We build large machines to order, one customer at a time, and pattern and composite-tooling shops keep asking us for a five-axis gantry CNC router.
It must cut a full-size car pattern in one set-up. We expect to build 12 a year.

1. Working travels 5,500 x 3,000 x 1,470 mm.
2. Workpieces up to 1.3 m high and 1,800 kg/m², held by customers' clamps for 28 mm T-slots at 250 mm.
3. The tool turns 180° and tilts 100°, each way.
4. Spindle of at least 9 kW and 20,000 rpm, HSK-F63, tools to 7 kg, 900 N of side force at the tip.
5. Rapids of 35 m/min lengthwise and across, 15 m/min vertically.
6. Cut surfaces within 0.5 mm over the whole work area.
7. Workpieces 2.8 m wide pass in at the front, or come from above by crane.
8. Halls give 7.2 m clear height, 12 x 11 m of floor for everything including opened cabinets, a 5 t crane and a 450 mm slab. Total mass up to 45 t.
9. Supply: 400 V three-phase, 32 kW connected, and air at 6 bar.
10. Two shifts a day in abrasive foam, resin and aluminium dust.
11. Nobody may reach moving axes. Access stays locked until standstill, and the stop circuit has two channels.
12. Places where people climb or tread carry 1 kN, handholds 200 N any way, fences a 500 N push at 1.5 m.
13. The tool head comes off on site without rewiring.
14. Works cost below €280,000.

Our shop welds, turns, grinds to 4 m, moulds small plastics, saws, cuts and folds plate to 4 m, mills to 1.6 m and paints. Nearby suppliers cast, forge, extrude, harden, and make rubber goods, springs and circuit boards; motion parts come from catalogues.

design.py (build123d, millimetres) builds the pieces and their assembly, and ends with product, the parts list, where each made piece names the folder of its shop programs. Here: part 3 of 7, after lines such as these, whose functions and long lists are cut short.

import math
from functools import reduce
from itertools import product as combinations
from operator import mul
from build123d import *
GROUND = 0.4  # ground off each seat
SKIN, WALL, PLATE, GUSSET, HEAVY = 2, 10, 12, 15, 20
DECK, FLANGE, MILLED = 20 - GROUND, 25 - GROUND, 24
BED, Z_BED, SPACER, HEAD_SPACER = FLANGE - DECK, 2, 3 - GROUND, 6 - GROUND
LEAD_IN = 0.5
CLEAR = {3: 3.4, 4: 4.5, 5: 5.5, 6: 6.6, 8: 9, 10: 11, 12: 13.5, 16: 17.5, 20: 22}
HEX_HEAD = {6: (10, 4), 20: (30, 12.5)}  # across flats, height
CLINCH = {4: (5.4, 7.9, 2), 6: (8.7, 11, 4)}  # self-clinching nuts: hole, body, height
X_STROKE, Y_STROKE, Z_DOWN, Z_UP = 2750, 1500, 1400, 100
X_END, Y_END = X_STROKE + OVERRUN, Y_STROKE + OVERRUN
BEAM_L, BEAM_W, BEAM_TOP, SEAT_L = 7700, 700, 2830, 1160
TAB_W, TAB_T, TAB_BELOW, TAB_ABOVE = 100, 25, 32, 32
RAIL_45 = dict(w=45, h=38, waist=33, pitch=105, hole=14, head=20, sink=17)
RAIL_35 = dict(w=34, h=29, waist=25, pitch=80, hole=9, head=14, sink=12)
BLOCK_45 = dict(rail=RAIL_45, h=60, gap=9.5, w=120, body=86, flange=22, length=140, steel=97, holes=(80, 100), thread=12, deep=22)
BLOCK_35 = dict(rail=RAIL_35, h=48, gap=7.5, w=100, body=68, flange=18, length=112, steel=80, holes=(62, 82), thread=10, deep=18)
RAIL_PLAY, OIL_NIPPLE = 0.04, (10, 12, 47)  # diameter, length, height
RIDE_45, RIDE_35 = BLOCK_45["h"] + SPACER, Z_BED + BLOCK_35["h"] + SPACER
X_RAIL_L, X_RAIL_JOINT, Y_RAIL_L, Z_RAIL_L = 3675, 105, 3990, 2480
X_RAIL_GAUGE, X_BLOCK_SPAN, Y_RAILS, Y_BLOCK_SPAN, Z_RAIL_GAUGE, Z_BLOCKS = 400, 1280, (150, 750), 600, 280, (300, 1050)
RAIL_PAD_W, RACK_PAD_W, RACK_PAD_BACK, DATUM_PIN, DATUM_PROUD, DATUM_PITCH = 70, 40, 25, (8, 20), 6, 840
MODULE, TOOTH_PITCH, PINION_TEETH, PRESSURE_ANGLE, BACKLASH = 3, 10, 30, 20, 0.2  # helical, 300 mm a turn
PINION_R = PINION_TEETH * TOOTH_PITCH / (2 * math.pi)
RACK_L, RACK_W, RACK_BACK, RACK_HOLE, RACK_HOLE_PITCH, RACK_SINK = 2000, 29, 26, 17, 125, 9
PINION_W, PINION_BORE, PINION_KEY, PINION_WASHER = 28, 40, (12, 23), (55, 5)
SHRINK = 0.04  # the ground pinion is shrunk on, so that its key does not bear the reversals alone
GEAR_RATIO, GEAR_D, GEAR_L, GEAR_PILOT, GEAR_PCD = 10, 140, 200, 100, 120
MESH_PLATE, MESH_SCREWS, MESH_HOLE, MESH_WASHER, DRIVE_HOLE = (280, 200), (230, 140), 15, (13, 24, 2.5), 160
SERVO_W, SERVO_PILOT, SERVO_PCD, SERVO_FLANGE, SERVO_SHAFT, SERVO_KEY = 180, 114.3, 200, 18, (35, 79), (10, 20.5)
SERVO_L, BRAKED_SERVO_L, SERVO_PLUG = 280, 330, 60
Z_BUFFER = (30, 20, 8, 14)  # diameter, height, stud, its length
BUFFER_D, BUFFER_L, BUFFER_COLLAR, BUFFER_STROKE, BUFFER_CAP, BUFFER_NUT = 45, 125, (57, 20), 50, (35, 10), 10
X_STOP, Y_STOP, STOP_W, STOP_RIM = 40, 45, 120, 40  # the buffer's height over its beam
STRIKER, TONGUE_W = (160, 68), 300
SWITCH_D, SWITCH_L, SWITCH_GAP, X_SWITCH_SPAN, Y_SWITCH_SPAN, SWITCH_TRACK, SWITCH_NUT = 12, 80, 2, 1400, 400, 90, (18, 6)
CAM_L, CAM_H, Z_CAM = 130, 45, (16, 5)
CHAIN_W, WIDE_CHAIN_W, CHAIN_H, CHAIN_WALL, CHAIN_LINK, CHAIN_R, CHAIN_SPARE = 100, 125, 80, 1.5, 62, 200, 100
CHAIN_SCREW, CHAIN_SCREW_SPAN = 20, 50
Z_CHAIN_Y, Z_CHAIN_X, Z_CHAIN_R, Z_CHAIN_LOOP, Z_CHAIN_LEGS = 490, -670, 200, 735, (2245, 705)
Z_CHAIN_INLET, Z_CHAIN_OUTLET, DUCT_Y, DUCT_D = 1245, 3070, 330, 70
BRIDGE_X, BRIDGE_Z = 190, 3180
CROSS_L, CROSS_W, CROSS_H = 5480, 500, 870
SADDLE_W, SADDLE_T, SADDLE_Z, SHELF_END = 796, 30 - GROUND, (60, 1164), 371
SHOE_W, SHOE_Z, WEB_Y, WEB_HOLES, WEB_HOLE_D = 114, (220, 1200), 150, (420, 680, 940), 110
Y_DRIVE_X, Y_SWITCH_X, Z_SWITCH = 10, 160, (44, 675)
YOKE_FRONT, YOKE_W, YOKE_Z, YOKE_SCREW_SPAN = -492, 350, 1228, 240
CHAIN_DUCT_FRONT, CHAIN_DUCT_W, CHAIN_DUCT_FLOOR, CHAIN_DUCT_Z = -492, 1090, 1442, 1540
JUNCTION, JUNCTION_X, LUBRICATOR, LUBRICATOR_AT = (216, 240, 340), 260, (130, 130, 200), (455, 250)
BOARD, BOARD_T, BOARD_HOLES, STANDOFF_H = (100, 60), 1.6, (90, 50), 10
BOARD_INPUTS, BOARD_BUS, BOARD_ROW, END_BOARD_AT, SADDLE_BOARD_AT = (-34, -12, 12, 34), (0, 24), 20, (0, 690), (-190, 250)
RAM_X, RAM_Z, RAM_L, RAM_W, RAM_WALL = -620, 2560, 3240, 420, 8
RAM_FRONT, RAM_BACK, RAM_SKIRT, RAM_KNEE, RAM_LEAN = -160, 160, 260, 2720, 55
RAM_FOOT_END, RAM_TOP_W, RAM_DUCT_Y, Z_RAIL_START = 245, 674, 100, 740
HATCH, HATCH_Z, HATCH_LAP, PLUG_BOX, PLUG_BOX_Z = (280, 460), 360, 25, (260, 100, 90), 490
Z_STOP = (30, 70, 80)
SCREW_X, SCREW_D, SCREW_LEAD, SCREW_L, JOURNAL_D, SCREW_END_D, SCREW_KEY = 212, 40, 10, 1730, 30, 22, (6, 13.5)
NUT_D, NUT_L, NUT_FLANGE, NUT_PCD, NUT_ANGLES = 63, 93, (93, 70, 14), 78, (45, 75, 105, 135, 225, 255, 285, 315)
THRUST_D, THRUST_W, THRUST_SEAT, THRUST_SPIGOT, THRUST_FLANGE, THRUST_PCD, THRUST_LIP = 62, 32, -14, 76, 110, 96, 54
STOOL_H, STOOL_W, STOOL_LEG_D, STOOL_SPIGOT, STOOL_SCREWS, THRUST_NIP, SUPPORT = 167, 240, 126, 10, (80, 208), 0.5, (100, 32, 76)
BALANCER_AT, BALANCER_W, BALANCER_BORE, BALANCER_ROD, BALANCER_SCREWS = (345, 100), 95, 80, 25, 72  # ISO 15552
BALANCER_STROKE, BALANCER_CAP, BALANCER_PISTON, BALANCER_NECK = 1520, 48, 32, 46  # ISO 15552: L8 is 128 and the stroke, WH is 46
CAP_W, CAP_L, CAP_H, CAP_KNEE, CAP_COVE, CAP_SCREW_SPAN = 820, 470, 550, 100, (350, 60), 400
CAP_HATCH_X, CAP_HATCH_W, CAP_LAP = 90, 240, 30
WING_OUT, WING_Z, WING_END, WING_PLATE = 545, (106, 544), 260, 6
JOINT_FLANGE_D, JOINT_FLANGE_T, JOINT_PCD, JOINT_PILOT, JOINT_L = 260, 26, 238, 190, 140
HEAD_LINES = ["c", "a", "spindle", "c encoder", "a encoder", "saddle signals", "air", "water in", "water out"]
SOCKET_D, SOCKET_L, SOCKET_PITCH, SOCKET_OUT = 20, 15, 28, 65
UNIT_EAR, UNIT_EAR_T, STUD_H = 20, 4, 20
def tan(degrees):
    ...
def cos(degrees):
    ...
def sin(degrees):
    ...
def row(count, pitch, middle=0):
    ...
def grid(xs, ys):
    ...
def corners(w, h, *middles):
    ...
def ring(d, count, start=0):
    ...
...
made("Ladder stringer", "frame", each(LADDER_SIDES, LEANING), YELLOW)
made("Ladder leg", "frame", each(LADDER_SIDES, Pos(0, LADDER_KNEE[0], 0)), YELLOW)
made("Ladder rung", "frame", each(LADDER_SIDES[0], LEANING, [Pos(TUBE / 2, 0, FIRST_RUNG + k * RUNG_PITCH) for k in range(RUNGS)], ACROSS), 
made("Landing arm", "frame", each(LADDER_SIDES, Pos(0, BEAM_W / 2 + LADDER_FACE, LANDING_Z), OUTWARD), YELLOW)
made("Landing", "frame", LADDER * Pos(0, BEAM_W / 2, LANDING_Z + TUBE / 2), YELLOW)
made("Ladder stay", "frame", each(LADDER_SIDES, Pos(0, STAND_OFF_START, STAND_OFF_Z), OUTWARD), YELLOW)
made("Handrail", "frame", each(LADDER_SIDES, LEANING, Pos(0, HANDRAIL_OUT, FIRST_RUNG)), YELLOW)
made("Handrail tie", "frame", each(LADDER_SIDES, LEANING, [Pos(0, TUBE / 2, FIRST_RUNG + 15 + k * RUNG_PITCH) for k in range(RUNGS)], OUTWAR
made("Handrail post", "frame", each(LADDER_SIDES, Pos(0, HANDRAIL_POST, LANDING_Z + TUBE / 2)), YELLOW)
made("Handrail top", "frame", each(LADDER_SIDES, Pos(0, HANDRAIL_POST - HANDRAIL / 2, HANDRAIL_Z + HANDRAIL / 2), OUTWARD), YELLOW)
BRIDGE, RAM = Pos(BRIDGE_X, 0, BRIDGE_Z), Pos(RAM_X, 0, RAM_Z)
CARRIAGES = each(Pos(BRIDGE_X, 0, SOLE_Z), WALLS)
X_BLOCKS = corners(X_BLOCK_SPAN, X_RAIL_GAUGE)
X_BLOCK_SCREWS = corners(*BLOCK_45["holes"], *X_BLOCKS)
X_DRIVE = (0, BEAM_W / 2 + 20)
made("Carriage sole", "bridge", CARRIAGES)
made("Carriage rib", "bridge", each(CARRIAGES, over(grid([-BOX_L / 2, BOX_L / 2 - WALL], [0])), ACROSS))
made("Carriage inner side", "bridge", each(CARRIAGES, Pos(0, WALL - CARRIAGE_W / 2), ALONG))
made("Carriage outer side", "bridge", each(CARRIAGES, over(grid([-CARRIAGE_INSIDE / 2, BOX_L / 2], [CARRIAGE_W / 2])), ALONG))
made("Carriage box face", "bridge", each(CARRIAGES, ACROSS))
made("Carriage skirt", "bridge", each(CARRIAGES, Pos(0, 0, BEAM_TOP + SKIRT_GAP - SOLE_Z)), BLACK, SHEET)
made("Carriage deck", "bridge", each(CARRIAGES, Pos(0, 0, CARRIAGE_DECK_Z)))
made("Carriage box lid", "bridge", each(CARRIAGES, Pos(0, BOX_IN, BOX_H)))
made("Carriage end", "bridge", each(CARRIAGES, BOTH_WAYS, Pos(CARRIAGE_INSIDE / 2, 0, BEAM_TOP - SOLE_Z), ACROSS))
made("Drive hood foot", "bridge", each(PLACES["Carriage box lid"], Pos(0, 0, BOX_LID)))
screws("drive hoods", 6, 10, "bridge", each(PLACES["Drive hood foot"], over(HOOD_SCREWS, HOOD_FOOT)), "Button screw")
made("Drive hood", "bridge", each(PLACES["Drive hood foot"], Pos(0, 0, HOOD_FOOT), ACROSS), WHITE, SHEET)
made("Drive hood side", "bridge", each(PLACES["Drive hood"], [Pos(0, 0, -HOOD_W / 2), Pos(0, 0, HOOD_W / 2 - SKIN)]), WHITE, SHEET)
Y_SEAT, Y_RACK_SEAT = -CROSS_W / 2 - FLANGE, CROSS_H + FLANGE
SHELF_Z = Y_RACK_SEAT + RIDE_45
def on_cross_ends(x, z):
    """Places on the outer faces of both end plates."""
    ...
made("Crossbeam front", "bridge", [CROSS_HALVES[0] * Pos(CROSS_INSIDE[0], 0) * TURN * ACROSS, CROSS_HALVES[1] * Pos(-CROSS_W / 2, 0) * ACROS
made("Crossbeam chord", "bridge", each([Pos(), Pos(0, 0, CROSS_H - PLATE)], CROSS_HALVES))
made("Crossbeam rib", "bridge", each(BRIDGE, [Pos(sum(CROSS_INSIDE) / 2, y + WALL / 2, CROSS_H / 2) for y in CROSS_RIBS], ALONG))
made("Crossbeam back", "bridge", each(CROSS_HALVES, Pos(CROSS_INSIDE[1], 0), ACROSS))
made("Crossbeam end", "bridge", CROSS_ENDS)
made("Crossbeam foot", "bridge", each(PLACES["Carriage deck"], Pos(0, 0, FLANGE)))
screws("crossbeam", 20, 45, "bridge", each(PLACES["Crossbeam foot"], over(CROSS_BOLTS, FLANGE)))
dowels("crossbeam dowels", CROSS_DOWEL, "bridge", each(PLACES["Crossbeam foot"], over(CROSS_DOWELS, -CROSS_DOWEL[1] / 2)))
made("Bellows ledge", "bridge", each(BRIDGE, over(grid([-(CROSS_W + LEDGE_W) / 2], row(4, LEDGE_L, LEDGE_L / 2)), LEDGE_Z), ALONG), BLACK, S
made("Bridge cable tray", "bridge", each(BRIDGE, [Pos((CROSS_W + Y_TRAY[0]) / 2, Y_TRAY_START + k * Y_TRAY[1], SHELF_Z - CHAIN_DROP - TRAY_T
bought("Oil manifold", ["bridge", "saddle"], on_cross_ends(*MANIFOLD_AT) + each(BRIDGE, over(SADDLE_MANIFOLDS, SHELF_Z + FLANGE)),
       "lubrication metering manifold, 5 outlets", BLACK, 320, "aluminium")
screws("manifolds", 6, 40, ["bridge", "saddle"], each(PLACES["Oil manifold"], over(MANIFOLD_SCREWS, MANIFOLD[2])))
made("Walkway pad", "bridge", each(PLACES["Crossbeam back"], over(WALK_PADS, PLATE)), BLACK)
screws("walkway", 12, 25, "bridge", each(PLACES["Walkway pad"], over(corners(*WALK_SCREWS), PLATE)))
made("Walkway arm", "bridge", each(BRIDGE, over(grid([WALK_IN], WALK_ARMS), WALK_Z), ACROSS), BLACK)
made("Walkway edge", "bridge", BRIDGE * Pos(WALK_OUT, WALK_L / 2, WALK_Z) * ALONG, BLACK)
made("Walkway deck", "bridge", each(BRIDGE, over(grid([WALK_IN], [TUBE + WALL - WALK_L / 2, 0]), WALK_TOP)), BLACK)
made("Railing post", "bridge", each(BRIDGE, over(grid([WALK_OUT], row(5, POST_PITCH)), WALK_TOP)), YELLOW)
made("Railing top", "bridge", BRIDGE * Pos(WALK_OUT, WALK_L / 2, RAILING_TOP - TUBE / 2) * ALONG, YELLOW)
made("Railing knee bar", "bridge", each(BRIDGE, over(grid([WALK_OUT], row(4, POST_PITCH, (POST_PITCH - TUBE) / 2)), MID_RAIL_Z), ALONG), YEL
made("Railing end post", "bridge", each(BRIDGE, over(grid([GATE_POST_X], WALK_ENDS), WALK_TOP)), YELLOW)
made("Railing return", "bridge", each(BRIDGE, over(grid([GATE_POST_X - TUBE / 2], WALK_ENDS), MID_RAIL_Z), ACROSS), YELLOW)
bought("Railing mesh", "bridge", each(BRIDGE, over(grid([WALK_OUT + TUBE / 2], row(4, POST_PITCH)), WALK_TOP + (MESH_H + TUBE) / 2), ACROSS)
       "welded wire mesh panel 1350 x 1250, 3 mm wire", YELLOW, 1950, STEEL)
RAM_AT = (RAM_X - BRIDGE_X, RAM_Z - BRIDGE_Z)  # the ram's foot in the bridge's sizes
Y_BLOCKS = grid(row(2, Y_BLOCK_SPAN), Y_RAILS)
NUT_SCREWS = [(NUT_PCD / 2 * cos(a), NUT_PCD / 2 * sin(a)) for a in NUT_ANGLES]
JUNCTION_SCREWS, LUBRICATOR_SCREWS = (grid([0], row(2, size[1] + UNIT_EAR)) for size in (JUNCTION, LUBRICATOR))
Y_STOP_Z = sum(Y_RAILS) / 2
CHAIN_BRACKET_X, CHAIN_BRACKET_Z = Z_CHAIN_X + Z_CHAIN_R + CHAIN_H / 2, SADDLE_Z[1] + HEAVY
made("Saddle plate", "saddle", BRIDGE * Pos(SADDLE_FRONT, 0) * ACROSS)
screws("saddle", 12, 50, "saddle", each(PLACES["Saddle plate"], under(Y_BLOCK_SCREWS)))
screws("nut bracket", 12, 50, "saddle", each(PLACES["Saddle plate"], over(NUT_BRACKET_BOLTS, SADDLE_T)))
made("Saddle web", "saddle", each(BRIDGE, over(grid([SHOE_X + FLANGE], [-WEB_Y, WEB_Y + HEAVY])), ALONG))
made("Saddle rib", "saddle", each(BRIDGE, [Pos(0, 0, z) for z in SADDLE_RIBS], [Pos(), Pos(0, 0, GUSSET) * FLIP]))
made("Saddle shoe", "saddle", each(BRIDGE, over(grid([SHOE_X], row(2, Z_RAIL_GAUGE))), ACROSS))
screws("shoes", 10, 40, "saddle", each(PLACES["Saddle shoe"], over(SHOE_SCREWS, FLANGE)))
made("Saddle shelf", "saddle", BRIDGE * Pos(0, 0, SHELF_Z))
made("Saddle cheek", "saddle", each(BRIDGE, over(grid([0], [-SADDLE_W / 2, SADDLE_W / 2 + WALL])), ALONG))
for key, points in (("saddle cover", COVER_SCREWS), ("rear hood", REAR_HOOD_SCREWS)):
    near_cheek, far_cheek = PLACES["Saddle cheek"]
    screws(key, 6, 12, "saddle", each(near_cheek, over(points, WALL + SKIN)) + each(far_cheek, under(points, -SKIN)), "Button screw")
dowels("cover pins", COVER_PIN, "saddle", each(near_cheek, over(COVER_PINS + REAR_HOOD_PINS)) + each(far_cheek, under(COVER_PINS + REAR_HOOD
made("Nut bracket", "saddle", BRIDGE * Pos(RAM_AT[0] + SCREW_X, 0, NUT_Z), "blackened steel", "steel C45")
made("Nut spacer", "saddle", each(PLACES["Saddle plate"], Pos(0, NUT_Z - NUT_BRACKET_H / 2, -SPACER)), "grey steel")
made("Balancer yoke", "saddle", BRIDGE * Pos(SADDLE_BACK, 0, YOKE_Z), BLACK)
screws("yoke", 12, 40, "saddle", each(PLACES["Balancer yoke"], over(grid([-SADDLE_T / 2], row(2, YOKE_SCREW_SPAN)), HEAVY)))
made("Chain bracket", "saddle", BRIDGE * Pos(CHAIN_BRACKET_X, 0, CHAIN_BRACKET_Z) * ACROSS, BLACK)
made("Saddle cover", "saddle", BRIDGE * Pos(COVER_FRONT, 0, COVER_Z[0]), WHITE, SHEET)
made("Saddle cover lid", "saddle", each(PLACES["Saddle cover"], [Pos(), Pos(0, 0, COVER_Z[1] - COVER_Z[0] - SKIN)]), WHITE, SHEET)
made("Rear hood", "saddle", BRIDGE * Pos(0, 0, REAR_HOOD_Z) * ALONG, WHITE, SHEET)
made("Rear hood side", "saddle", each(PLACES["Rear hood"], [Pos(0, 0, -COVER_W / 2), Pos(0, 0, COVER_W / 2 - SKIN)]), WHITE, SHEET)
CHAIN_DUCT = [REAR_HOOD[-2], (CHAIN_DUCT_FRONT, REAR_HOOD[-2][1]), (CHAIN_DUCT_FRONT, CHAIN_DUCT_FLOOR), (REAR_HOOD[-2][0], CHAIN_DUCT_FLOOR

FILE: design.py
def make_chain_duct():  # across the rear hood's front; leads the cables into the open ends of both Z chains
    with BuildPart() as duct:
        fold(CHAIN_DUCT, SKIN, CHAIN_DUCT_W - 2 * SKIN, SKIN - CHAIN_DUCT_W / 2)
        windows([span(CHAIN_DUCT_FRONT + PLATE, CHAIN_BRACKET_X + WALL, y - DUCT_D / 2, y + DUCT_D / 2) for y in row(2, 2 * Z_CHAIN_Y)],
                -SKIN, -CHAIN_DUCT_FLOOR, Plane.XZ, radius=WALL)
    return duct.part


made("Chain duct", "saddle", BRIDGE * ALONG, WHITE, SHEET)


def make_chain_duct_end():
    with BuildPart() as plate:
        pad(CHAIN_DUCT, SKIN)
    return plate.part


made("Chain duct end", "saddle", each(PLACES["Chain duct"], [Pos(0, 0, -CHAIN_DUCT_W / 2), Pos(0, 0, CHAIN_DUCT_W / 2 - SKIN)]), WHITE, SHEET)


def eared_case(w, h, depth):
    """A bought unit with a fixing ear at either end."""
    pad(rect(w, h), depth)
    windows([rect(0.7 * w, 0.25 * h, 0, 0.25 * h), rect(0.7 * w, 0.12 * h, 0, -0.3 * h)], -3, depth)
    pad(rect(min(w, 60), h + 2 * UNIT_EAR), UNIT_EAR_T)
    holes(grid([0], row(2, h + UNIT_EAR)), CLEAR[5], UNIT_EAR_T)


def make_junction_box():
    with BuildPart() as box:
        eared_case(*JUNCTION)
    return box.part


bought("Junction box", "saddle", BRIDGE * Pos(JUNCTION_X, 0, SHELF_Z + FLANGE), "junction box with keyed plugs and hose bulkheads, 400 V 40 A", GREY, 7000)


def make_lubricator():  # stands in the open behind the rear hood, and is filled from the walkway
    with BuildPart() as lubricator:
        eared_case(*LUBRICATOR[:2], LUBRICATOR[2] / 3)
        boss(LUBRICATOR[0] - WALL, LUBRICATOR[2])
    return lubricator.part


bought("Lubricator", "saddle", BRIDGE * Pos(*LUBRICATOR_AT, SHELF_Z + FLANGE), "automatic central lubricator 1.5 l, 24 V 20 W", "#d9b25f plastic", 3200, "PC")
screws("saddle units", 5, 12, "saddle", each(PLACES["Junction box"], over(JUNCTION_SCREWS, UNIT_EAR_T))
       + each(PLACES["Lubricator"], over(LUBRICATOR_SCREWS, UNIT_EAR_T)))
BOARD_SEATS = on_cross_ends(*END_BOARD_AT) + [BRIDGE * Pos(*SADDLE_BOARD_AT, SHELF_Z + FLANGE)]
CARRIERS = ["bridge", "bridge", "saddle"]  # of the near X, far X and Y drives, and of the boards beside them


def make_sensor_board():  # feeds four limit switches and gathers their signals
    with BuildPart() as board:
        pad(rect(*BOARD), BOARD_T)
        holes(corners(*BOARD_HOLES), 3.2, BOARD_T)
    return board.part


made("Sensor board", CARRIERS, each(BOARD_SEATS, Pos(0, 0, STANDOFF_H)), "green", "FR4")


def make_board_standoff():
    with BuildPart() as standoff:
        pad(hexagon(5.5), STANDOFF_H)
        boss(3, -6)
        holes(CENTRE, 3, -7, STANDOFF_H)
    return standoff.part

bought("Board standoff", CARRIERS, each(BOARD_SEATS, over(corners(*BOARD_HOLES))), "hexagon standoff M3 x 10, male and female", "brass", 2, "brass",
       threads=threads(CENTRE, 3, 0, -6, True) + threads(CENTRE, 3, STANDOFF_H, STANDOFF_H - 6))
screws("boards", 3, 6, CARRIERS, each(PLACES["Sensor board"], over(corners(*BOARD_HOLES), BOARD_T)))

# ================================================================ Ram
RAM_INSIDE, RAM_TOP = RAM_W - 2 * RAM_WALL, RAM_L + MILLED
RAM_FACE = [(RAM_FRONT + RAM_LEAN, RAM_L), (RAM_FRONT, RAM_KNEE), (RAM_FRONT, MILLED)]
RAM_REAR = RAM * Pos(RAM_BACK, 0) * ACROSS  # its ground back
Z_RAIL_MID = Z_RAIL_START + Z_RAIL_L / 2
SCREW_TOP = RAM * Pos(SCREW_X, 0, RAM_TOP)
SUPPORT_Z = RAM_TOP + THRUST_SEAT - SCREW_L - SUPPORT[1] / 2 - 3
Z_STOPS = grid(row(2, Z_RAIL_GAUGE), [SHOE_Z[0] - RAM_AT[1] - Z_UP - Z_BUFFER[1] - Z_STOP[0] / 2])
Z_STOP_SCREWS = grid(row(2, Z_STOP[1] - 22), [0])
Z_BUFFER_OUT = RIDE_35 + FLANGE / 2
Z_BUFFERS = grid([RAM_BACK + Z_BUFFER_OUT], row(2, Z_RAIL_GAUGE))
BALANCERS = grid([BALANCER_AT[0]], row(2, 2 * BALANCER_AT[1]))
BALANCER_FOOT_SCREWS = grid([RAM_FOOT_END - 25], row(3, 100))
AIR_DROPS, PLUG_BOX_SCREWS = grid([RAM_BACK + 25], row(2, 148)), grid([0], row(2, PLUG_BOX[1] + UNIT_EAR))
HATCH_SCREWS = corners(HATCH[0] + HATCH_LAP, HATCH[1] + HATCH_LAP)
JOINT_SCREWS, SERVO_SCREWS, THRUST_SCREWS = ring(JOINT_PCD, 8, 22.5), ring(SERVO_PCD, 4, 45), ring(THRUST_PCD, 6)
CAP_INSIDE = (RAM_FRONT + SKIN, RAM_FRONT + CAP_L - SKIN)


def make_ram_back():
    with BuildPart() as plate:
        pad(span(-RAM_INSIDE / 2, RAM_INSIDE / 2, MILLED, RAM_L), DECK)
        holes(grid(row(2, Z_RAIL_GAUGE), [Z_RAIL_MID + z for z in rail_holes(RAIL_35, Z_RAIL_L)]), 8, DECK)
        holes([(y + u, z) for y, z in Z_STOPS for u, _ in Z_STOP_SCREWS], 8, DECK)
        holes(grid(row(2, SUPPORT[2]), [SUPPORT_Z]), 10, DECK)
        holes([(0, PLUG_BOX_Z + z) for _, z in PLUG_BOX_SCREWS], 5, DECK)
    return plate.part


made("Ram back", "ram", RAM_REAR * Pos(0, 0, -DECK))


def make_ram_side():  # runs on past the back, to shield the rails
    with BuildPart() as plate:
        pad([*RAM_FACE, (RAM_SKIRT, MILLED), (RAM_SKIRT, RAM_L)], RAM_WALL)
    return plate.part


made("Ram side", "ram", each(RAM, over(grid([0], [-RAM_INSIDE / 2, RAM_W / 2])), ALONG))


def make_ram_front():
    with BuildPart() as plate:
        fold(RAM_FACE, RAM_WALL, RAM_INSIDE, -RAM_INSIDE / 2)
        windows([rect(HATCH[1], HATCH[0], HATCH_Z)], RAM_WALL, RAM_FRONT, Plane.YZ, radius=30)
        holes([(HATCH_Z + z, y) for y, z in HATCH_SCREWS], 6, RAM_WALL, RAM_FRONT, Plane.YZ)
    return plate.part


made("Ram front", "ram", RAM * ALONG)


def make_plug_box():  # every line of the head unplugs here
    with BuildPart() as box:
        eared_case(*PLUG_BOX)
        for side in (-1, 1):
            boss(SOCKET_D, side * SOCKET_L, side * PLUG_BOX[1] / 2, grid(row(len(HEAD_LINES), SOCKET_PITCH), [SOCKET_OUT]), Plane.XZ)
    return box.part


bought("Plug box", "ram", RAM * Pos(RAM_BACK - DECK, 0, PLUG_BOX_Z) * TURN * ACROSS, "bulkhead box with six keyed sockets and three hose couplings, 400 V 30 A",
       GREY, 1800, "aluminium")
screws("plug box", 5, 12, "ram", each(PLACES["Plug box"], over(PLUG_BOX_SCREWS, UNIT_EAR_T)))


def make_ram_hatch():  # over the head's plugs
    with BuildPart() as hatch:
        with BuildSketch():
            RectangleRounded(HATCH[0] + 2 * HATCH_LAP, HATCH[1] + 2 * HATCH_LAP, WALL)
        extrude(amount=SKIN)
        holes(HATCH_SCREWS, CLEAR[6], SKIN)
    return hatch.part


made("Ram hatch", "ram", RAM * Pos(RAM_FRONT, 0, HATCH_Z) * TURN * ACROSS, GREY, SHEET)
screws("hatch", 6, 10, "ram", each(PLACES["Ram hatch"], over(HATCH_SCREWS, SKIN)), "Button screw")


def make_ram_foot():
    with BuildPart() as foot:
        pad(span(RAM_FRONT, RAM_FOOT_END, -RAM_W / 2, RAM_W / 2), MILLED)
        holes(CENTRE, JOINT_PILOT, MILLED)
        chamfer(foot.edges().filter_by(GeomType.CIRCLE).sort_by(Axis.Z)[-1], LEAD_IN)
        holes(JOINT_SCREWS, 8, MILLED)
        holes(BALANCER_FOOT_SCREWS, CLEAR[12], MILLED)
    return foot.part


made("Ram foot", "ram", RAM * Pos(0, 0, MILLED) * FLIP)


def make_balancer_foot():
    with BuildPart() as foot:
        pad(span(RAM_BACK + GUSSET, BALANCER_AT[0] + 55, -160, 160), HEAVY)
        holes(BALANCER_FOOT_SCREWS, 12, HEAVY)
        holes(corners(BALANCER_SCREWS, BALANCER_SCREWS, *BALANCERS), CLEAR[10], HEAVY)
    return foot.part


made("Balancer foot", "ram", RAM * Pos(0, 0, MILLED))
screws("balancer foot", 12, 40, "ram", each(RAM, under(BALANCER_FOOT_SCREWS)))
screws("balancers", 10, 35, "ram", each(PLACES["Balancer foot"], under(corners(BALANCER_SCREWS, BALANCER_SCREWS, *BALANCERS))))


def make_ram_top():
    with BuildPart() as top:
        pad(span(*CAP_INSIDE, -RAM_TOP_W / 2, RAM_TOP_W / 2), MILLED)
        holes([(SCREW_X, 0)], THRUST_SPIGOT, MILLED)
        chamfer(top.edges().filter_by(GeomType.CIRCLE).sort_by(Axis.Z)[-1], LEAD_IN)
        holes([(SCREW_X + x, y) for x, y in THRUST_SCREWS], 6, MILLED)
        holes(corners(*STOOL_SCREWS, (SCREW_X, 0)), 10, MILLED)
        holes(grid([0], row(2, 2 * RAM_DUCT_Y)), DUCT_D, MILLED)
        holes(AIR_DROPS, CLEAR[16], MILLED)
        holes(Z_BUFFERS, 8, MILLED)
        for x, depth in zip(CAP_INSIDE, (15, -15)):
            holes(grid(row(2, CAP_SCREW_SPAN), [MILLED / 2]), 6, depth, x, Plane.YZ)
    return top.part


made("Ram top", "ram", RAM * Pos(0, 0, RAM_L))


def make_motor_stool_leg():  # a turned sleeve: it fits over the thrust housing and into the motor's pilot bore, and so lines them up
    with BuildPart() as leg:
        bore, spigot, seat = THRUST_FLANGE / 2, SERVO_PILOT / 2 - 0.02, STOOL_H - MILLED
        turned([(bore, 0), (STOOL_LEG_D / 2, 0), (STOOL_LEG_D / 2, seat), (spigot, seat), (spigot, seat + STOOL_SPIGOT), (bore - 3, seat + STOOL_SPIGOT),
                (bore - 3, seat / 2), (bore, seat / 2)], [0, 1, 4, 5])
    return leg.part


made("Motor stool leg", "ram", SCREW_TOP, "black anodised aluminium", ALUMINIUM)


def make_motor_stool():  # for a 180 mm servo flange
    with BuildPart() as stool:
        pad(rect(SERVO_W, STOOL_W), MILLED)
        holes(CENTRE, SERVO_PILOT, MILLED)
        chamfer(stool.edges().filter_by(GeomType.CIRCLE).sort_by(Axis.Z)[-1], LEAD_IN)
        holes(SERVO_SCREWS, 12, MILLED)
        holes(corners(*STOOL_SCREWS), CLEAR[10], MILLED)
    return stool.part


made("Motor stool", "ram", SCREW_TOP * Pos(0, 0, STOOL_H - MILLED), "blackened steel")
screws("motor stool", 10, 180, "ram", each(PLACES["Motor stool"], over(corners(*STOOL_SCREWS), MILLED)))


def make_ram_stop():
    with BuildPart() as stop:
        pad(rect(Z_STOP[1], Z_STOP[0]), Z_STOP[2])
        holes(Z_STOP_SCREWS, CLEAR[8], Z_STOP[2])
        holes([(0, Z_BUFFER_OUT)], 8, Z_STOP[0], -Z_STOP[0] / 2, Plane.XZ)
    return stop.part


made("Ram stop", "ram", each(RAM_REAR, over(Z_STOPS)), "blackened steel")
screws("ram stops", 8, 90, "ram", each(PLACES["Ram stop"], over(Z_STOP_SCREWS, Z_STOP[2])))

# ---- Cap
CAP = RAM * Pos(0, 0, RAM_L) * ACROSS
CAP_WRAP = both_sides([(RAM_TOP_W / 2 + 3, 0), CAP_COVE, (CAP_W / 2, CAP_KNEE), (CAP_W / 2, CAP_H)])
CAP_SCREWS = grid(row(2, CAP_SCREW_SPAN), [MILLED / 2])
WING_W, WING_H = WING_OUT - CAP_W / 2, WING_Z[1] - WING_Z[0]
WING = [(0, -WING_H / 2), (WING_W, -WING_H / 2), (WING_W, WING_H / 2), (0, WING_H / 2)]
CHAIN_LEG_X = Z_CHAIN_X - Z_CHAIN_R - RAM_AT[0]
WING_START = CHAIN_LEG_X + CHAIN_H / 2
WINGS = each(CAP, Pos(0, sum(WING_Z) / 2), BOTH_WAYS, Pos(CAP_W / 2, 0))
CAP_LID_SCREWS = corners(180, CAP_HATCH_W + CAP_LAP, (CAP_HATCH_X + 100, 0))
CAP_INLET_Z = Z_CHAIN_OUTLET - RAM_AT[1] - RAM_L


def make_cap_shell():
    with BuildPart() as shell:
        fold(CAP_WRAP, SKIN, CAP_L - 2 * SKIN, CAP_INSIDE[0])
        windows([rect(DUCT_D, 60, CAP_INLET_Z, CHAIN_LEG_X)], CAP_W, -CAP_W / 2, Plane.YZ, radius=WALL)  # cables
        windows([span(-CAP_HATCH_W / 2, CAP_HATCH_W / 2, CAP_HATCH_X, CAP_L)], SKIN, -CAP_H, Plane.XZ, radius=WALL)
        holes([(y, x) for x, y in CAP_LID_SCREWS], CLINCH[6][0], SKIN, -CAP_H, Plane.XZ)
    return shell.part


made("Cap shell", "ram", CAP, RED, SHEET)


def make_cap_lid():  # the Z motor lifts out here while cap, chains and cables stay
    with BuildPart() as lid:
        pad(span(CAP_HATCH_X - CAP_LAP, RAM_FRONT + CAP_L, -CAP_HATCH_W / 2 - CAP_LAP, CAP_HATCH_W / 2 + CAP_LAP), SKIN)
        holes(CAP_LID_SCREWS, CLEAR[6], SKIN)
    return lid.part


made("Cap lid", "ram", RAM * Pos(0, 0, RAM_L + CAP_H), RED, SHEET)
CAP_LID_SEATS = each(PLACES["Cap lid"], over(CAP_LID_SCREWS, SKIN))
screws("cap lid", 6, 10, "ram", CAP_LID_SEATS, "Button screw")
clinch_nuts("cap nuts", 6, "ram", CAP_LID_SEATS, 2 * SKIN)


def make_cap_face():
    with BuildPart() as plate:
        pad(CAP_WRAP, SKIN)
        holes(CAP_SCREWS, CLEAR[6], SKIN)
    return plate.part


made("Cap face", "ram", each(CAP, [Pos(0, 0, RAM_FRONT), Pos(0, 0, CAP_INSIDE[1])]), RED, SHEET)
screws("cap", 6, 12, "ram", each(CAP, under(CAP_SCREWS, RAM_FRONT) + over(CAP_SCREWS, RAM_FRONT + CAP_L)), "Button screw")


def make_cap_wing():
    with BuildPart() as wing:
        fold(WING, SKIN, WING_END - SKIN - WING_START - WING_PLATE)
    return wing.part


made("Cap wing", "ram", each(WINGS, Pos(0, 0, WING_START + WING_PLATE)), RED, SHEET)


def make_wing_front():  # the chain hangs from it
    with BuildPart() as plate:
        pad(WING, WING_PLATE)
        chain_top = Z_CHAIN_LOOP + Z_CHAIN_LEGS[0] - RAM_AT[1] - RAM_L - sum(WING_Z) / 2
        holes(grid(row(2, CHAIN_SCREW_SPAN, Z_CHAIN_Y - CAP_W / 2), [chain_top - CHAIN_SCREW]), 6, WING_PLATE)
    return plate.part


made("Wing front", "ram", [WINGS[0] * Pos(0, 0, WING_START), WINGS[1] * Pos(0, 0, WING_START + WING_PLATE) * FLIP], RED)


def make_wing_back():
    with BuildPart() as plate:
        pad(WING, SKIN)
    return plate.part


made("Wing back", "ram", each(WINGS, Pos(0, 0, WING_END - SKIN)), RED, SHEET)
CHAIN_HOOD_FRONT, CHAIN_HOOD_Z = CHAIN_LEG_X - CHAIN_H / 2 - 2 * SKIN, Z_CHAIN_LOOP + Z_CHAIN_LEGS[0] + SKIN - RAM_AT[1] - RAM_L
CHAIN_HOOD = [(WING_START, WING_Z[1]), (CHAIN_HOOD_FRONT, WING_Z[1]), (CHAIN_HOOD_FRONT, CHAIN_HOOD_Z)]


def make_chain_hood():  # leads the cables from a chain's open end into the cap
    with BuildPart() as hood:
        fold(CHAIN_HOOD, SKIN, WING_W - SKIN)
    return hood.part


made("Chain hood", "ram", each(RAM, over(grid([0], [-CAP_W / 2, WING_OUT - SKIN]), RAM_L), ALONG), RED, SHEET)


def make_chain_hood_end():
    with BuildPart() as plate:
        pad([*CHAIN_HOOD, (WING_START, CHAIN_HOOD_Z)], SKIN)
    return plate.part


made("Chain hood end", "ram", each(RAM, over(grid([0], [SKIN - WING_OUT, WING_OUT]), RAM_L), ALONG), RED, SHEET)


# ================================================================ Guides and racks
CROSS_FACE = BRIDGE * Pos(-CROSS_W / 2, 0) * TURN * ACROSS
HELIX = math.degrees(math.acos(math.pi * MODULE / TOOTH_PITCH))
FLANK = tan(PRESSURE_ANGLE) / cos(HELIX)
RACK_SCREWS = row(RACK_L // RACK_HOLE_PITCH, RACK_HOLE_PITCH)
DATUM_PINS = grid(row(5, DATUM_PITCH), [-(RAIL_45["w"] + DATUM_PIN[0]) / 2])
EPOXY = "pourable steel-filled epoxy resin for bedding machine ways"


def rail_section(size, play=0):
    w, waist, h = size["w"] / 2 + play, size["waist"] / 2 + play, size["h"]
    return both_sides([(w, 0), (w, 0.3 * h), (waist, 0.42 * h), (waist, 0.55 * h), (w, 0.7 * h), (w, 0.88 * h), (w - 4, h + play)])


def profile_rail(size, length):
    points = grid(rail_holes(size, length), [0])
    pad(rail_section(size), length, -length / 2, Plane.YZ)
    holes(points, size["hole"], size["h"])
    holes(points, size["head"], -size["sink"], size["h"])


def rail_screws(name, size, length):
    return each(PLACES[name], over(grid(rail_holes(size, length), [0]), size["h"] - size["sink"]))


def guide_block(size):
    pad(rect(size["length"], size["body"] - 2), size["h"] - size["gap"] - 2, size["gap"])  # end caps with wipers
    pad(rect(size["steel"], size["body"]), size["h"] - size["gap"], size["gap"])
    pad(rect(size["steel"], size["w"]), -size["flange"], size["h"])
    windows([rail_section(size["rail"], RAIL_PLAY)], size["length"], -size["length"] / 2, Plane.YZ)
    holes(corners(*size["holes"]), size["thread"], -size["deep"], size["h"])


def block_threads(size):
    return threads(corners(*size["holes"]), size["thread"], size["h"], size["h"] - size["deep"])


def rail_strip(size, length, width, thickness):
    pad(rect(length, width), thickness)
    holes(grid(rail_holes(size, length), [0]), size["hole"], thickness)


def rail_seat(length):
    """A ground bar with a row of datum pins, against which the rail is pushed."""
    rail_strip(RAIL_45, length, RAIL_PAD_W, DECK)
    holes(DATUM_PINS, DATUM_PIN[0], DECK)


def make_x_rail_bed():  # cures while a jig holds the seat to the laser line, and so takes up the beam's bow and twist
    with BuildPart() as bed:
        rail_strip(RAIL_45, X_RAIL_L, RAIL_PAD_W, BED)
    return bed.part


bought("X rail bed", "frame", each(Pos(X_RAIL_JOINT, 0), WALLS, over(corners(X_RAIL_L, X_RAIL_GAUGE), BEAM_TOP)), f"{EPOXY}, 2.3 kg", "grey plastic", 2300, "epoxy resin")


def make_y_rail_bed():
    with BuildPart() as bed:
        rail_strip(RAIL_45, Y_RAIL_L, RAIL_PAD_W, BED)
    return bed.part


bought("Y rail bed", "bridge", each(CROSS_FACE, over(grid([0], Y_RAILS))), f"{EPOXY}, 2.5 kg", "grey plastic", 2500, "epoxy resin")


def make_z_rail_bed():  # cures with both rails held in one plane, parallel to the ball screw
    with BuildPart() as bed:
        rail_strip(RAIL_35, Z_RAIL_L, RAIL_35["w"], Z_BED)
    return bed.part


bought("Z rail bed", "ram", each(RAM_REAR, over(grid(row(2, Z_RAIL_GAUGE), [Z_RAIL_MID])), QUARTER), f"{EPOXY}, 0.3 kg", "grey plastic", 300, "epoxy resin")


def make_x_rail_seat():
    with BuildPart() as seat:
        rail_seat(X_RAIL_L)
    return seat.part


made("X rail seat", "frame", each(PLACES["X rail bed"], Pos(0, 0, BED)))


def make_y_rail_seat():
    with BuildPart() as seat:
        rail_seat(Y_RAIL_L)
    return seat.part


made("Y rail seat", "bridge", each(PLACES["Y rail bed"], Pos(0, 0, BED)))
for key, body, seats in (("x datum pins", "frame", "X rail seat"), ("y datum pins", "bridge", "Y rail seat")):
    dowels(key, DATUM_PIN, body, each(PLACES[seats], over(DATUM_PINS, DECK + DATUM_PROUD - DATUM_PIN[1])))


def make_x_rail():
    with BuildPart() as rail:
        profile_rail(RAIL_45, X_RAIL_L)
    return rail.part


bought("X rail", "frame", each(PLACES["X rail seat"], Pos(0, 0, DECK)), "profile rail 45, 3675 long, butt-jointed", "ground steel", 38200, "bearing steel")


def make_y_rail():
    with BuildPart() as rail:
        profile_rail(RAIL_45, Y_RAIL_L)
    return rail.part


bought("Y rail", "bridge", each(PLACES["Y rail seat"], Pos(0, 0, DECK)), "profile rail 45, 3990 long", "ground steel", 41500, "bearing steel")


def make_z_rail():
    with BuildPart() as rail:
        profile_rail(RAIL_35, Z_RAIL_L)
    return rail.part


bought("Z rail", "ram", each(PLACES["Z rail bed"], Pos(0, 0, Z_BED)), "profile rail 35, 2480 long", "ground steel", 15600, "bearing steel")
screws("x rails", 12, 60, "frame", rail_screws("X rail", RAIL_45, X_RAIL_L))
screws("y rails", 12, 60, "bridge", rail_screws("Y rail", RAIL_45, Y_RAIL_L))
screws("z rails", 8, 35, "ram", rail_screws("Z rail", RAIL_35, Z_RAIL_L))


def make_guide_block_45():
    with BuildPart() as block:
        guide_block(BLOCK_45)
        for end in (-1, 1):  # push-in oil fittings; one is plugged
            boss(OIL_NIPPLE[0], end * OIL_NIPPLE[1], end * BLOCK_45["length"] / 2, [(0, OIL_NIPPLE[2])], Plane.YZ)
    return block.part


bought("Guide block 45", CARRIERS, each(CARRIAGES, over(X_BLOCKS, -RIDE_45)) + each(CROSS_FACE, over(Y_BLOCKS, FLANGE)),
       "profile rail carriage 45, flanged, 77.6 kN", "ground steel", 2790, "bearing steel", threads=block_threads(BLOCK_45))
screws("carriages", 12, 45, "bridge", each(CARRIAGES, over(X_BLOCK_SCREWS, FLANGE)))


def make_guide_block_35():
    with BuildPart() as block:
        guide_block(BLOCK_35)
    return block.part

bought("Guide block 35", "saddle", each(RAM_REAR, over(grid(row(2, Z_RAIL_GAUGE), [z - RAM_AT[1] for z in Z_BLOCKS]), Z_BED), QUARTER),
       "profile rail carriage 35, flanged, 49.5 kN", "ground steel", 1560, "bearing steel", threads=block_threads(BLOCK_35))


def block_spacer(size):
    """Ground to the gap and the tilt that are measured on the weldment, so that four blocks run in one plane."""
    pad(rect(size["steel"] + 6, size["w"] + 4), SPACER)
    holes(corners(*size["holes"]), CLEAR[size["thread"]], SPACER)


def make_block_spacer_45():
    with BuildPart() as spacer:
        block_spacer(BLOCK_45)
    return spacer.part


made("Block spacer 45", CARRIERS, each(PLACES["Guide block 45"], Pos(0, 0, BLOCK_45["h"])), "grey steel")


def make_block_spacer_35():
    with BuildPart() as spacer:
        block_spacer(BLOCK_35)
    return spacer.part


made("Block spacer 35", "saddle", each(PLACES["Guide block 35"], Pos(0, 0, BLOCK_35["h"])), "grey steel")
RACKS = (each(Pos(BRIDGE_X, 0), WALLS, over(grid(row(3, RACK_L), [X_DRIVE[1] - PINION_R]), X_SEAT))
         + each(BRIDGE, over(grid([Y_DRIVE_X - PINION_R], row(2, RACK_L)), Y_RACK_SEAT), Rot(0, 0, -90)))
RACK_BODIES = ["frame", "frame", "frame", "bridge"]


def make_rack_seat():  # ends behind the roots of the teeth, so that the pinion clears it
    with BuildPart() as seat:
        pad(rect(RACK_L, RACK_PAD_W), FLANGE)
        holes(grid(RACK_SCREWS, [RACK_PAD_BACK - RACK_HOLE]), 8, FLANGE)
    return seat.part


made("Rack seat", RACK_BODIES, each(RACKS, Pos(0, -RACK_PAD_BACK, -FLANGE)))


def make_rack():  # its pitch line is the X axis
    with BuildPart() as rack:
        tip, root = MODULE, -1.25 * MODULE
        half, slant = (TOOTH_PITCH - BACKLASH) / 4, RACK_W * tan(HELIX)
        tooth = both_sides([(half - root * FLANK, root), (half - tip * FLANK, tip)])
        teeth = [(x + u - slant / 2, y) for x in reversed(row(RACK_L // TOOTH_PITCH + 2, TOOTH_PITCH)) for u, y in tooth]
        with BuildSketch():
            Polygon(*teeth, (teeth[-1][0], -RACK_BACK), (teeth[0][0], -RACK_BACK), align=None)
        extrude(amount=RACK_W / cos(HELIX), dir=(sin(HELIX), 0, cos(HELIX)))
        pad(rect(RACK_L, 4 * RACK_BACK), RACK_W + 2, -1, mode=Mode.INTERSECT)
        holes(grid(RACK_SCREWS, [-RACK_HOLE]), CLEAR[8], RACK_W)
        holes(grid(RACK_SCREWS, [-RACK_HOLE]), 15, -RACK_SINK, RACK_W)
    return rack.part


bought("Rack", RACK_BODIES, RACKS, RACK_SET, "blackened steel", 11200, "steel C45")
screws("racks", 8, 35, RACK_BODIES, each(RACKS, over(grid(RACK_SCREWS, [-RACK_HOLE]), RACK_W - RACK_SINK)))

# ================================================================ Rack drives: near X, far X, Y
DRIVES = each(CARRIAGES, Pos(*X_DRIVE, FLANGE + MILLED)) + [BRIDGE * Pos(Y_DRIVE_X, 0, SHELF_Z + FLANGE + MILLED) * Rot(0, 0, -90)]
DRIVE_NAMES = ["near x", "far x", "y"]
PINIONS, ROTORS = ([f"{name} {part}" for name in DRIVE_NAMES] for part in ("pinion", "rotor"))
PINION_Z = RACK_W - PINION_W - RIDE_45 - FLANGE - MILLED
GEAR_SCREWS = ring(GEAR_PCD, 4, 45)


def key_outline(key, play=0):
    return span(-key[0] / 2, key[0] / 2, 0, key[1] + play)


def make_mesh_plate():  # its wide holes let the pinion be set into mesh
    with BuildPart() as plate:
        pad(rect(*MESH_PLATE), MILLED)
        holes(CENTRE, GEAR_PILOT, MILLED)
        chamfer(plate.edges().filter_by(GeomType.CIRCLE).sort_by(Axis.Z)[-1], LEAD_IN)
        holes(GEAR_SCREWS, CLEAR[10], MILLED)
        holes(corners(*MESH_SCREWS), MESH_HOLE, MILLED)
    return plate.part


made("Mesh plate", CARRIERS, each(DRIVES, Pos(0, 0, -MILLED)), "blackened steel")
screws("gearboxes", 10, 40, CARRIERS, each(DRIVES, under(GEAR_SCREWS, -MILLED)))


def make_mesh_washer():
    with BuildPart() as washer:
        boss(*MESH_WASHER[1:])
        holes(CENTRE, MESH_WASHER[0], MESH_WASHER[2])
    return washer.part


bought("Mesh washer", CARRIERS, each(DRIVES, over(corners(*MESH_SCREWS))), "ISO7089 M12", "zinc steel", 6)
screws("mesh plates", 12, 45, CARRIERS, each(PLACES["Mesh washer"], Pos(0, 0, MESH_WASHER[2])))


def make_gearbox_case():
    with BuildPart() as case:
        turned([(27.55, -5), (GEAR_PILOT / 2 - 0.02, -5), (GEAR_PILOT / 2 - 0.02, 0), (GEAR_D / 2, 0), (GEAR_D / 2, 45), (GEAR_D / 2 - 4, 52),
                (GEAR_D / 2 - 4, 100), (GEAR_D / 2, 107), (GEAR_D / 2, 140), (32, 140), (32, 106), (55, 106), (55, 30), (27.55, 30)], [1])
        pad(octagon(SERVO_W, 10), GEAR_L - 140, 140)
        holes(CENTRE, 64, GEAR_L - 140, 140)
        holes(CENTRE, SERVO_PILOT, -4, GEAR_L)
        holes(SERVO_SCREWS, 12, -26, GEAR_L)
        holes(GEAR_SCREWS, 10, 20)
    return case.part


bought("Gearbox case", CARRIERS, DRIVES, GEARBOX, "#1f56b4 paint", 11000,
       threads=threads(SERVO_SCREWS, 12, GEAR_L, GEAR_L - 25) + threads(GEAR_SCREWS, 10, 0, 19))


def make_gearbox_output():  # planet carrier and keyed shaft, DIN 6885
    with BuildPart() as shaft:
        seat = PINION_Z + PINION_W
        turned([(0, PINION_Z + 0.5), (PINION_BORE / 2, PINION_Z + 0.5), (PINION_BORE / 2, seat), (27.5, seat), (27.5, 30.05), (54, 30.05), (54, 98), (0, 98)], [1])
        pad(key_outline(PINION_KEY), PINION_W - 4, PINION_Z + 2)
        holes(CENTRE, 12, 28, PINION_Z)
    return shaft.part


bought("Gearbox output", PINIONS, DRIVES, GEARBOX, "bright steel", 5200, threads=threads(CENTRE, 12, PINION_Z + 0.5, PINION_Z + 26))


def make_gearbox_input():  # sun shaft and motor hub
    with BuildPart() as shaft:
        turned([(0, 98.1), (40, 98.1), (40, 105.95), (31.95, 105.95), (31.95, GEAR_L - 10), (0, GEAR_L - 10)])
        holes(CENTRE, SERVO_SHAFT[0], -SERVO_SHAFT[1], GEAR_L)
        windows([key_outline(SERVO_KEY, 0.3)], -SERVO_SHAFT[1], GEAR_L)
    return shaft.part


bought("Gearbox input", ROTORS, DRIVES, GEARBOX, "bright steel", 1300)


def make_pinion():
    with BuildPart() as pinion:
        base, root, tip = PINION_R / math.hypot(1, FLANK), PINION_R - 1.25 * MODULE, PINION_R + MODULE
        twist = math.degrees(tan(HELIX) / PINION_R)  # for each millimetre of width

        def half_tooth(r):
            involute = [math.tan(a) - a for a in (math.atan(FLANK), math.acos(min(base / r, 1)))]
            return math.degrees((TOOTH_PITCH - BACKLASH) / 4 / PINION_R + involute[0] - involute[1])

        with BuildSketch(mode=Mode.PRIVATE) as teeth:
            with BuildLine():
                middles = [(RACK_W / 2 - PINION_W) * twist - 90 + 360 * k / PINION_TEETH for k in range(PINION_TEETH)]
                flanks = [[(r * cos(a + side * half_tooth(r)), r * sin(a + side * half_tooth(r))) for r in (tip, PINION_R, root)[::side]]
                          for a in middles for side in (-1, 1)]
                for flank, following in zip(flanks, flanks[1:] + flanks[:1]):
                    ThreePointArc(*flank)
                    Line(flank[-1], following[0])
            make_face()
        add(Solid.extrude_linear_with_rotation(teeth.face(), (0, 0, 0), (0, 0, PINION_W), PINION_W * twist))
        holes(CENTRE, PINION_BORE - SHRINK, PINION_W + 2, -1)
        windows([key_outline(PINION_KEY, 0.3)], PINION_W + 2, -1)
    return pinion.part


bought("Pinion", PINIONS, each(DRIVES, Pos(0, 0, PINION_Z)), RACK_SET, "blackened steel", 1280, "case-hardening steel 16MnCr5")


def make_pinion_washer():
    with BuildPart() as washer:
        boss(PINION_WASHER[0], PINION_WASHER[1])
        holes(CENTRE, CLEAR[12], PINION_WASHER[1])
    return washer.part


made("Pinion washer", PINIONS, each(PLACES["Pinion"], FLIP), "blackened steel")
screws("pinions", 12, 25, PINIONS, each(PLACES["Pinion washer"], Pos(0, 0, PINION_WASHER[1])))


def servo_case(length):
    pad(octagon(SERVO_W, 10), SERVO_FLANGE)
    boss(SERVO_PILOT - 0.04, -3)
    pad(octagon(SERVO_W - 4, 52), length - 40 - SERVO_FLANGE, SERVO_FLANGE)
    windows([rect(6, 6, *point[::way]) for point in grid(row(5, 14), row(2, SERVO_W - 6)) for way in (1, -1)], 150, 45)  # cooling ribs
    boss(80, 40, length - 40)  # absolute encoder
    boss(28, 40, length - 40, [(SERVO_PLUG, 0)])  # keyed socket for power and feedback
    holes(CENTRE, SERVO_SHAFT[0] + 0.08, 228, -3)
    holes(CENTRE, 101, 160.1, 39.95)
    holes(SERVO_SCREWS, CLEAR[12], SERVO_FLANGE)


def servo_rotor():
    boss(SERVO_SHAFT[0], SERVO_SHAFT[1] + 220, -SERVO_SHAFT[1])
    boss(100, 160, 40)
    pad(key_outline(SERVO_KEY), 60, 2 - SERVO_SHAFT[1])


def make_servo_case():
    with BuildPart() as case:
        servo_case(SERVO_L)
    return case.part


bought("Servo case", CARRIERS, each(DRIVES, Pos(0, 0, GEAR_L)), SERVO, BLACK, 15000)


def make_servo_rotor():
    with BuildPart() as rotor:
        servo_rotor()
    return rotor.part


bought("Servo rotor", ROTORS, PLACES["Servo case"], SERVO, "bright steel", 8000)
screws("servos", 12, 40, CARRIERS, each(PLACES["Servo case"], over(SERVO_SCREWS, SERVO_FLANGE)))

# ================================================================ Z drive and balancers
THRUST_TOP = THRUST_SEAT + THRUST_W
COUPLING_L, COUPLING_D, COUPLING_GRIP = 80, 66, 36
COUPLING_Z = STOOL_H - SERVO_SHAFT[1] + COUPLING_GRIP - COUPLING_L
LOCK_NUT_H = 20
BALANCER_Z = MILLED + HEAVY
BALANCER_L = BALANCER_STROKE + 2 * BALANCER_CAP + BALANCER_PISTON
ROD_TOP = YOKE_Z - RAM_AT[1] - BALANCER_Z


def make_ball_screw():  # its fixed end's shoulder is at z = 0; drawn without its ball track
    with BuildPart() as screw:
        journal, end = THRUST_W + LOCK_NUT_H + 4, COUPLING_Z + COUPLING_GRIP - THRUST_SEAT
        turned([(0, -SCREW_L - SUPPORT[1]), (JOURNAL_D / 2, -SCREW_L - SUPPORT[1]), (JOURNAL_D / 2, -SCREW_L), (SCREW_D / 2, -SCREW_L), (SCREW_D / 2, 0),
                (JOURNAL_D / 2, 0), (JOURNAL_D / 2, journal), (SCREW_END_D / 2, journal), (SCREW_END_D / 2, end), (0, end)], [1, 6, 8])
        pad(key_outline(SCREW_KEY), 4 - COUPLING_GRIP, end - 2)
    return screw.part


bought("Ball screw", "z screw", SCREW_TOP * Pos(0, 0, THRUST_SEAT), BALL_SCREW, "bright steel", 16400, "bearing steel",
       threads=threads(CENTRE, JOURNAL_D, THRUST_W - 2, THRUST_W + LOCK_NUT_H + 4, True, 1.5))


def make_ball_nut():
    with BuildPart() as nut:
        boss(NUT_FLANGE[0], NUT_FLANGE[2])
        pad(rect(NUT_FLANGE[1], 2 * NUT_FLANGE[0]), NUT_FLANGE[2], mode=Mode.INTERSECT)
        boss(NUT_D - 0.04, NUT_FLANGE[2] - NUT_L)
        holes(CENTRE, SCREW_D + 0.08, -NUT_L, NUT_FLANGE[2])
        holes(NUT_SCREWS, CLEAR[8], NUT_FLANGE[2])
    return nut.part


bought("Ball nut", "saddle", PLACES["Nut bracket"], BALL_SCREW, "grey steel", 1471, "bearing steel")
screws("ball nut", 8, 30, "saddle", each(PLACES["Ball nut"], over(NUT_SCREWS, NUT_FLANGE[2])))


def make_screw_support():
    with BuildPart() as support:
        w, t, pitch = SUPPORT
        pad(span(RAM_BACK - SCREW_X, 36, -w / 2, w / 2), t, -t / 2)
        holes(CENTRE, JOURNAL_D + 0.04, t, -t / 2)
        holes(grid(row(2, pitch), [0]), CLEAR[10], 2 * w, -w, Plane.YZ)
        holes(grid(row(2, pitch), [0]), 17.5, w, 23, Plane.YZ)
    return support.part


bought("Screw support", "ram", RAM * Pos(SCREW_X, 0, SUPPORT_Z), "ball screw support bearing unit BF30, floating end", "blackened steel", 1900)
screws("support", 10, 90, "ram", each(PLACES["Screw support"], ACROSS, over(grid(row(2, SUPPORT[2]), [0]), 23)))
THRUST_HOUSING = [(THRUST_LIP / 2, -MILLED), (THRUST_SPIGOT / 2 - 0.02, -MILLED), (THRUST_SPIGOT / 2 - 0.02, 0), (THRUST_FLANGE / 2 - 0.02, 0),
                  (THRUST_FLANGE / 2 - 0.02, THRUST_TOP - THRUST_NIP), (THRUST_D / 2, THRUST_TOP - THRUST_NIP), (THRUST_D / 2, THRUST_SEAT),
                  (THRUST_LIP / 2, THRUST_SEAT)]


def make_thrust_housing():  # shallower than the narrowest bearing pair, so that the cap clamps the outer rings
    with BuildPart() as housing:
        turned(THRUST_HOUSING, [1, 4, 5])
        holes(THRUST_SCREWS, CLEAR[6], THRUST_TOP)
    return housing.part


made("Thrust housing", "ram", SCREW_TOP, "blackened steel", "steel C45")


def make_thrust_cap():
    with BuildPart() as cap:
        boss(THRUST_FLANGE - 1, WALL - GROUND)
        holes(CENTRE, THRUST_LIP, WALL)
        holes(THRUST_SCREWS, CLEAR[6], WALL)
    return cap.part


made("Thrust cap", "ram", SCREW_TOP * Pos(0, 0, THRUST_TOP), "blackened steel")
screws("thrust", 6, 40, "ram", each(PLACES["Thrust cap"], over(THRUST_SCREWS, WALL - GROUND)))


def bearing_ring(seat_d, other_d, width):
    play = math.copysign(0.02, seat_d - other_d)
    middle, depth = (seat_d + other_d) / 4 + play, abs(seat_d - other_d) / 12
    low, high = width / 3 - play, 2 * width / 3 + play
    turned([(seat_d / 2, 0), (seat_d / 2, width), (middle, width), (middle, high), (middle + depth, high), (middle + depth, low), (middle, low), (middle, 0)], [0, 1])


def make_thrust_bearing_outer():
    with BuildPart() as race:
        bearing_ring(THRUST_D, JOURNAL_D, THRUST_W)
    return race.part


bought("Thrust bearing outer", "ram", PLACES["Ball screw"], THRUST_PAIR, "bright steel", 290, "bearing steel")


def make_thrust_bearing_inner():
    with BuildPart() as race:
        bearing_ring(JOURNAL_D, THRUST_D, THRUST_W)
    return race.part


bought("Thrust bearing inner", "z screw", PLACES["Ball screw"], THRUST_PAIR, "bright steel", 190, "bearing steel")

def make_lock_nut():
    with BuildPart() as nut:
        boss(45, LOCK_NUT_H)
        holes(CENTRE, JOURNAL_D, LOCK_NUT_H)
        windows([rect(5, 5, *point) for point in ring(45, 4)], LOCK_NUT_H)
    return nut.part


bought("Lock nut", "z screw", SCREW_TOP * Pos(0, 0, THRUST_TOP), "slotted precision lock nut M30 x 1.5", "blackened steel", 130,
       threads=threads(CENTRE, JOURNAL_D, 0, LOCK_NUT_H, pitch=1.5))


def make_coupling():
    with BuildPart() as coupling:
        boss(COUPLING_D, COUPLING_L)
        holes(CENTRE, SCREW_END_D, COUPLING_GRIP)
        windows([key_outline(SCREW_KEY, 0.3)], COUPLING_GRIP)
        holes(CENTRE, SERVO_SHAFT[0], -COUPLING_GRIP, COUPLING_L)
        windows([key_outline(SERVO_KEY, 0.3)], -COUPLING_GRIP, COUPLING_L)
    return coupling.part


bought("Coupling", "z screw", SCREW_TOP * Pos(0, 0, COUPLING_Z), "backlash-free jaw coupling 22 / 35, keyed, 160 N m", "aluminium", 620, "aluminium")


def make_braked_servo_case():
    with BuildPart() as case:
        servo_case(BRAKED_SERVO_L)
    return case.part


bought("Braked servo case", "ram", SCREW_TOP * Pos(0, 0, STOOL_H) * TURN, BRAKED_SERVO, BLACK, 19000)


def make_braked_servo_rotor():
    with BuildPart() as rotor:
        servo_rotor()
    return rotor.part


bought("Braked servo rotor", "z screw", SCREW_TOP * Pos(0, 0, STOOL_H), BRAKED_SERVO, "bright steel", 8000)
screws("z servo", 12, 40, "ram", each(PLACES["Braked servo case"], over(SERVO_SCREWS, SERVO_FLANGE)))


def make_balancer_barrel():
    with BuildPart() as barrel:
        pad(octagon(BALANCER_W - 5, 14), BALANCER_L)
        for z, depth in ((0, BALANCER_CAP), (BALANCER_L, -BALANCER_CAP)):
            pad(octagon(BALANCER_W, 5), depth, z)
        holes(CENTRE, BALANCER_BORE, BALANCER_STROKE + BALANCER_PISTON, BALANCER_CAP)
        holes(CENTRE, BALANCER_ROD + 0.1, -BALANCER_CAP, BALANCER_L)
        holes(corners(BALANCER_SCREWS, BALANCER_SCREWS), 10, 20)
    return barrel.part


bought("Balancer barrel", "ram", each(RAM, over(BALANCERS, BALANCER_Z)), BALANCER, "aluminium", 12500, "aluminium",
       threads=threads(corners(BALANCER_SCREWS, BALANCER_SCREWS), 10, 0, 19))


def make_balancer_rod():
    with BuildPart() as rod:
        piston = BALANCER_CAP + ROD_TOP - BALANCER_L - BALANCER_NECK
        boss(BALANCER_BORE - 0.1, BALANCER_PISTON, piston)
        boss(BALANCER_ROD, ROD_TOP - piston, piston)
        boss(20, 40, ROD_TOP)
    return rod.part


bought("Balancer rod", "saddle", PLACES["Balancer barrel"], BALANCER, "chrome", 6900, threads=threads(CENTRE, 20, ROD_TOP, ROD_TOP + 40, True, 1.5))


def make_rod_nut():
    with BuildPart() as nut:
        pad(hexagon(HEX_HEAD[20][0]), 18)
        holes(CENTRE, 20, 18)
    return nut.part


bought("Rod nut", "saddle", each(PLACES["Balancer rod"], Pos(0, 0, ROD_TOP + HEAVY)), "ISO4032 M20x1.5", "zinc steel", 65)

# ================================================================ Buffers and limit switches
X_WAYS = each(Pos(BRIDGE_X, 0, BEAM_TOP), WALLS)
SWITCH_Z = CAM_H + SWITCH_GAP
BUFFER_REACH = BUFFER_COLLAR[1] + BUFFER_STROKE + BUFFER_CAP[1]


def end_stop(height):
    pad(span(-STOP_W / 2, STOP_W / 2, 0, height + STOP_RIM), TAB_T)
    holes([(0, height)], BUFFER_D + 1, TAB_T)


def rubber_buffer(d, height, stud, length):
    turned([(0, -length), (stud / 2, -length), (stud / 2, 0), (d / 2, 0), (d / 2, height - 3), (d / 2 - 3, height), (0, height)])


def make_x_stop():
    with BuildPart() as stop:
        end_stop(X_STOP)
    return stop.part


made("X stop", "frame", each(X_WAYS, BOTH_WAYS, Pos(-X_END - STRIKER[0] / 2 - BUFFER_REACH - TAB_T, 0), ACROSS))


def make_striker():  # under each carriage; it meets the X buffers
    with BuildPart() as striker:
        pad(span(-STRIKER[0] / 2, STRIKER[0] / 2, -STRIKER[1], 0), TAB_T)
    return striker.part


made("Striker", "bridge", each(CARRIAGES, Pos(0, TAB_T / 2), ALONG))


def make_y_stop():
    with BuildPart() as stop:
        end_stop(Y_STOP)
    return stop.part


made("Y stop", "bridge", each(CROSS_FACE, Pos(0, Y_STOP_Z), BOTH_WAYS, Pos(-Y_END - SADDLE_W / 2 - WALL - BUFFER_REACH - TAB_T, 0), ACROSS))


def make_buffer():  # drawn as one piece, with its rod out
    with BuildPart() as buffer:
        boss(BUFFER_D, -BUFFER_L)
        boss(*BUFFER_COLLAR)
        boss(14, BUFFER_REACH)
        boss(BUFFER_CAP[0], -BUFFER_CAP[1], BUFFER_REACH)
    return buffer.part


BUFFER_BODIES = ["frame", "frame", "bridge"]
bought("Buffer", BUFFER_BODIES, each(PLACES["X stop"], Pos(0, X_STOP, TAB_T)) + each(PLACES["Y stop"], Pos(0, Y_STOP, TAB_T)),
       "hydraulic shock absorber M45 x 1.5 with stop collar, stroke 50, 740 J", "blackened steel", 1500, threads=threads(CENTRE, BUFFER_D, 0, -BUFFER_L, True, 1.5))
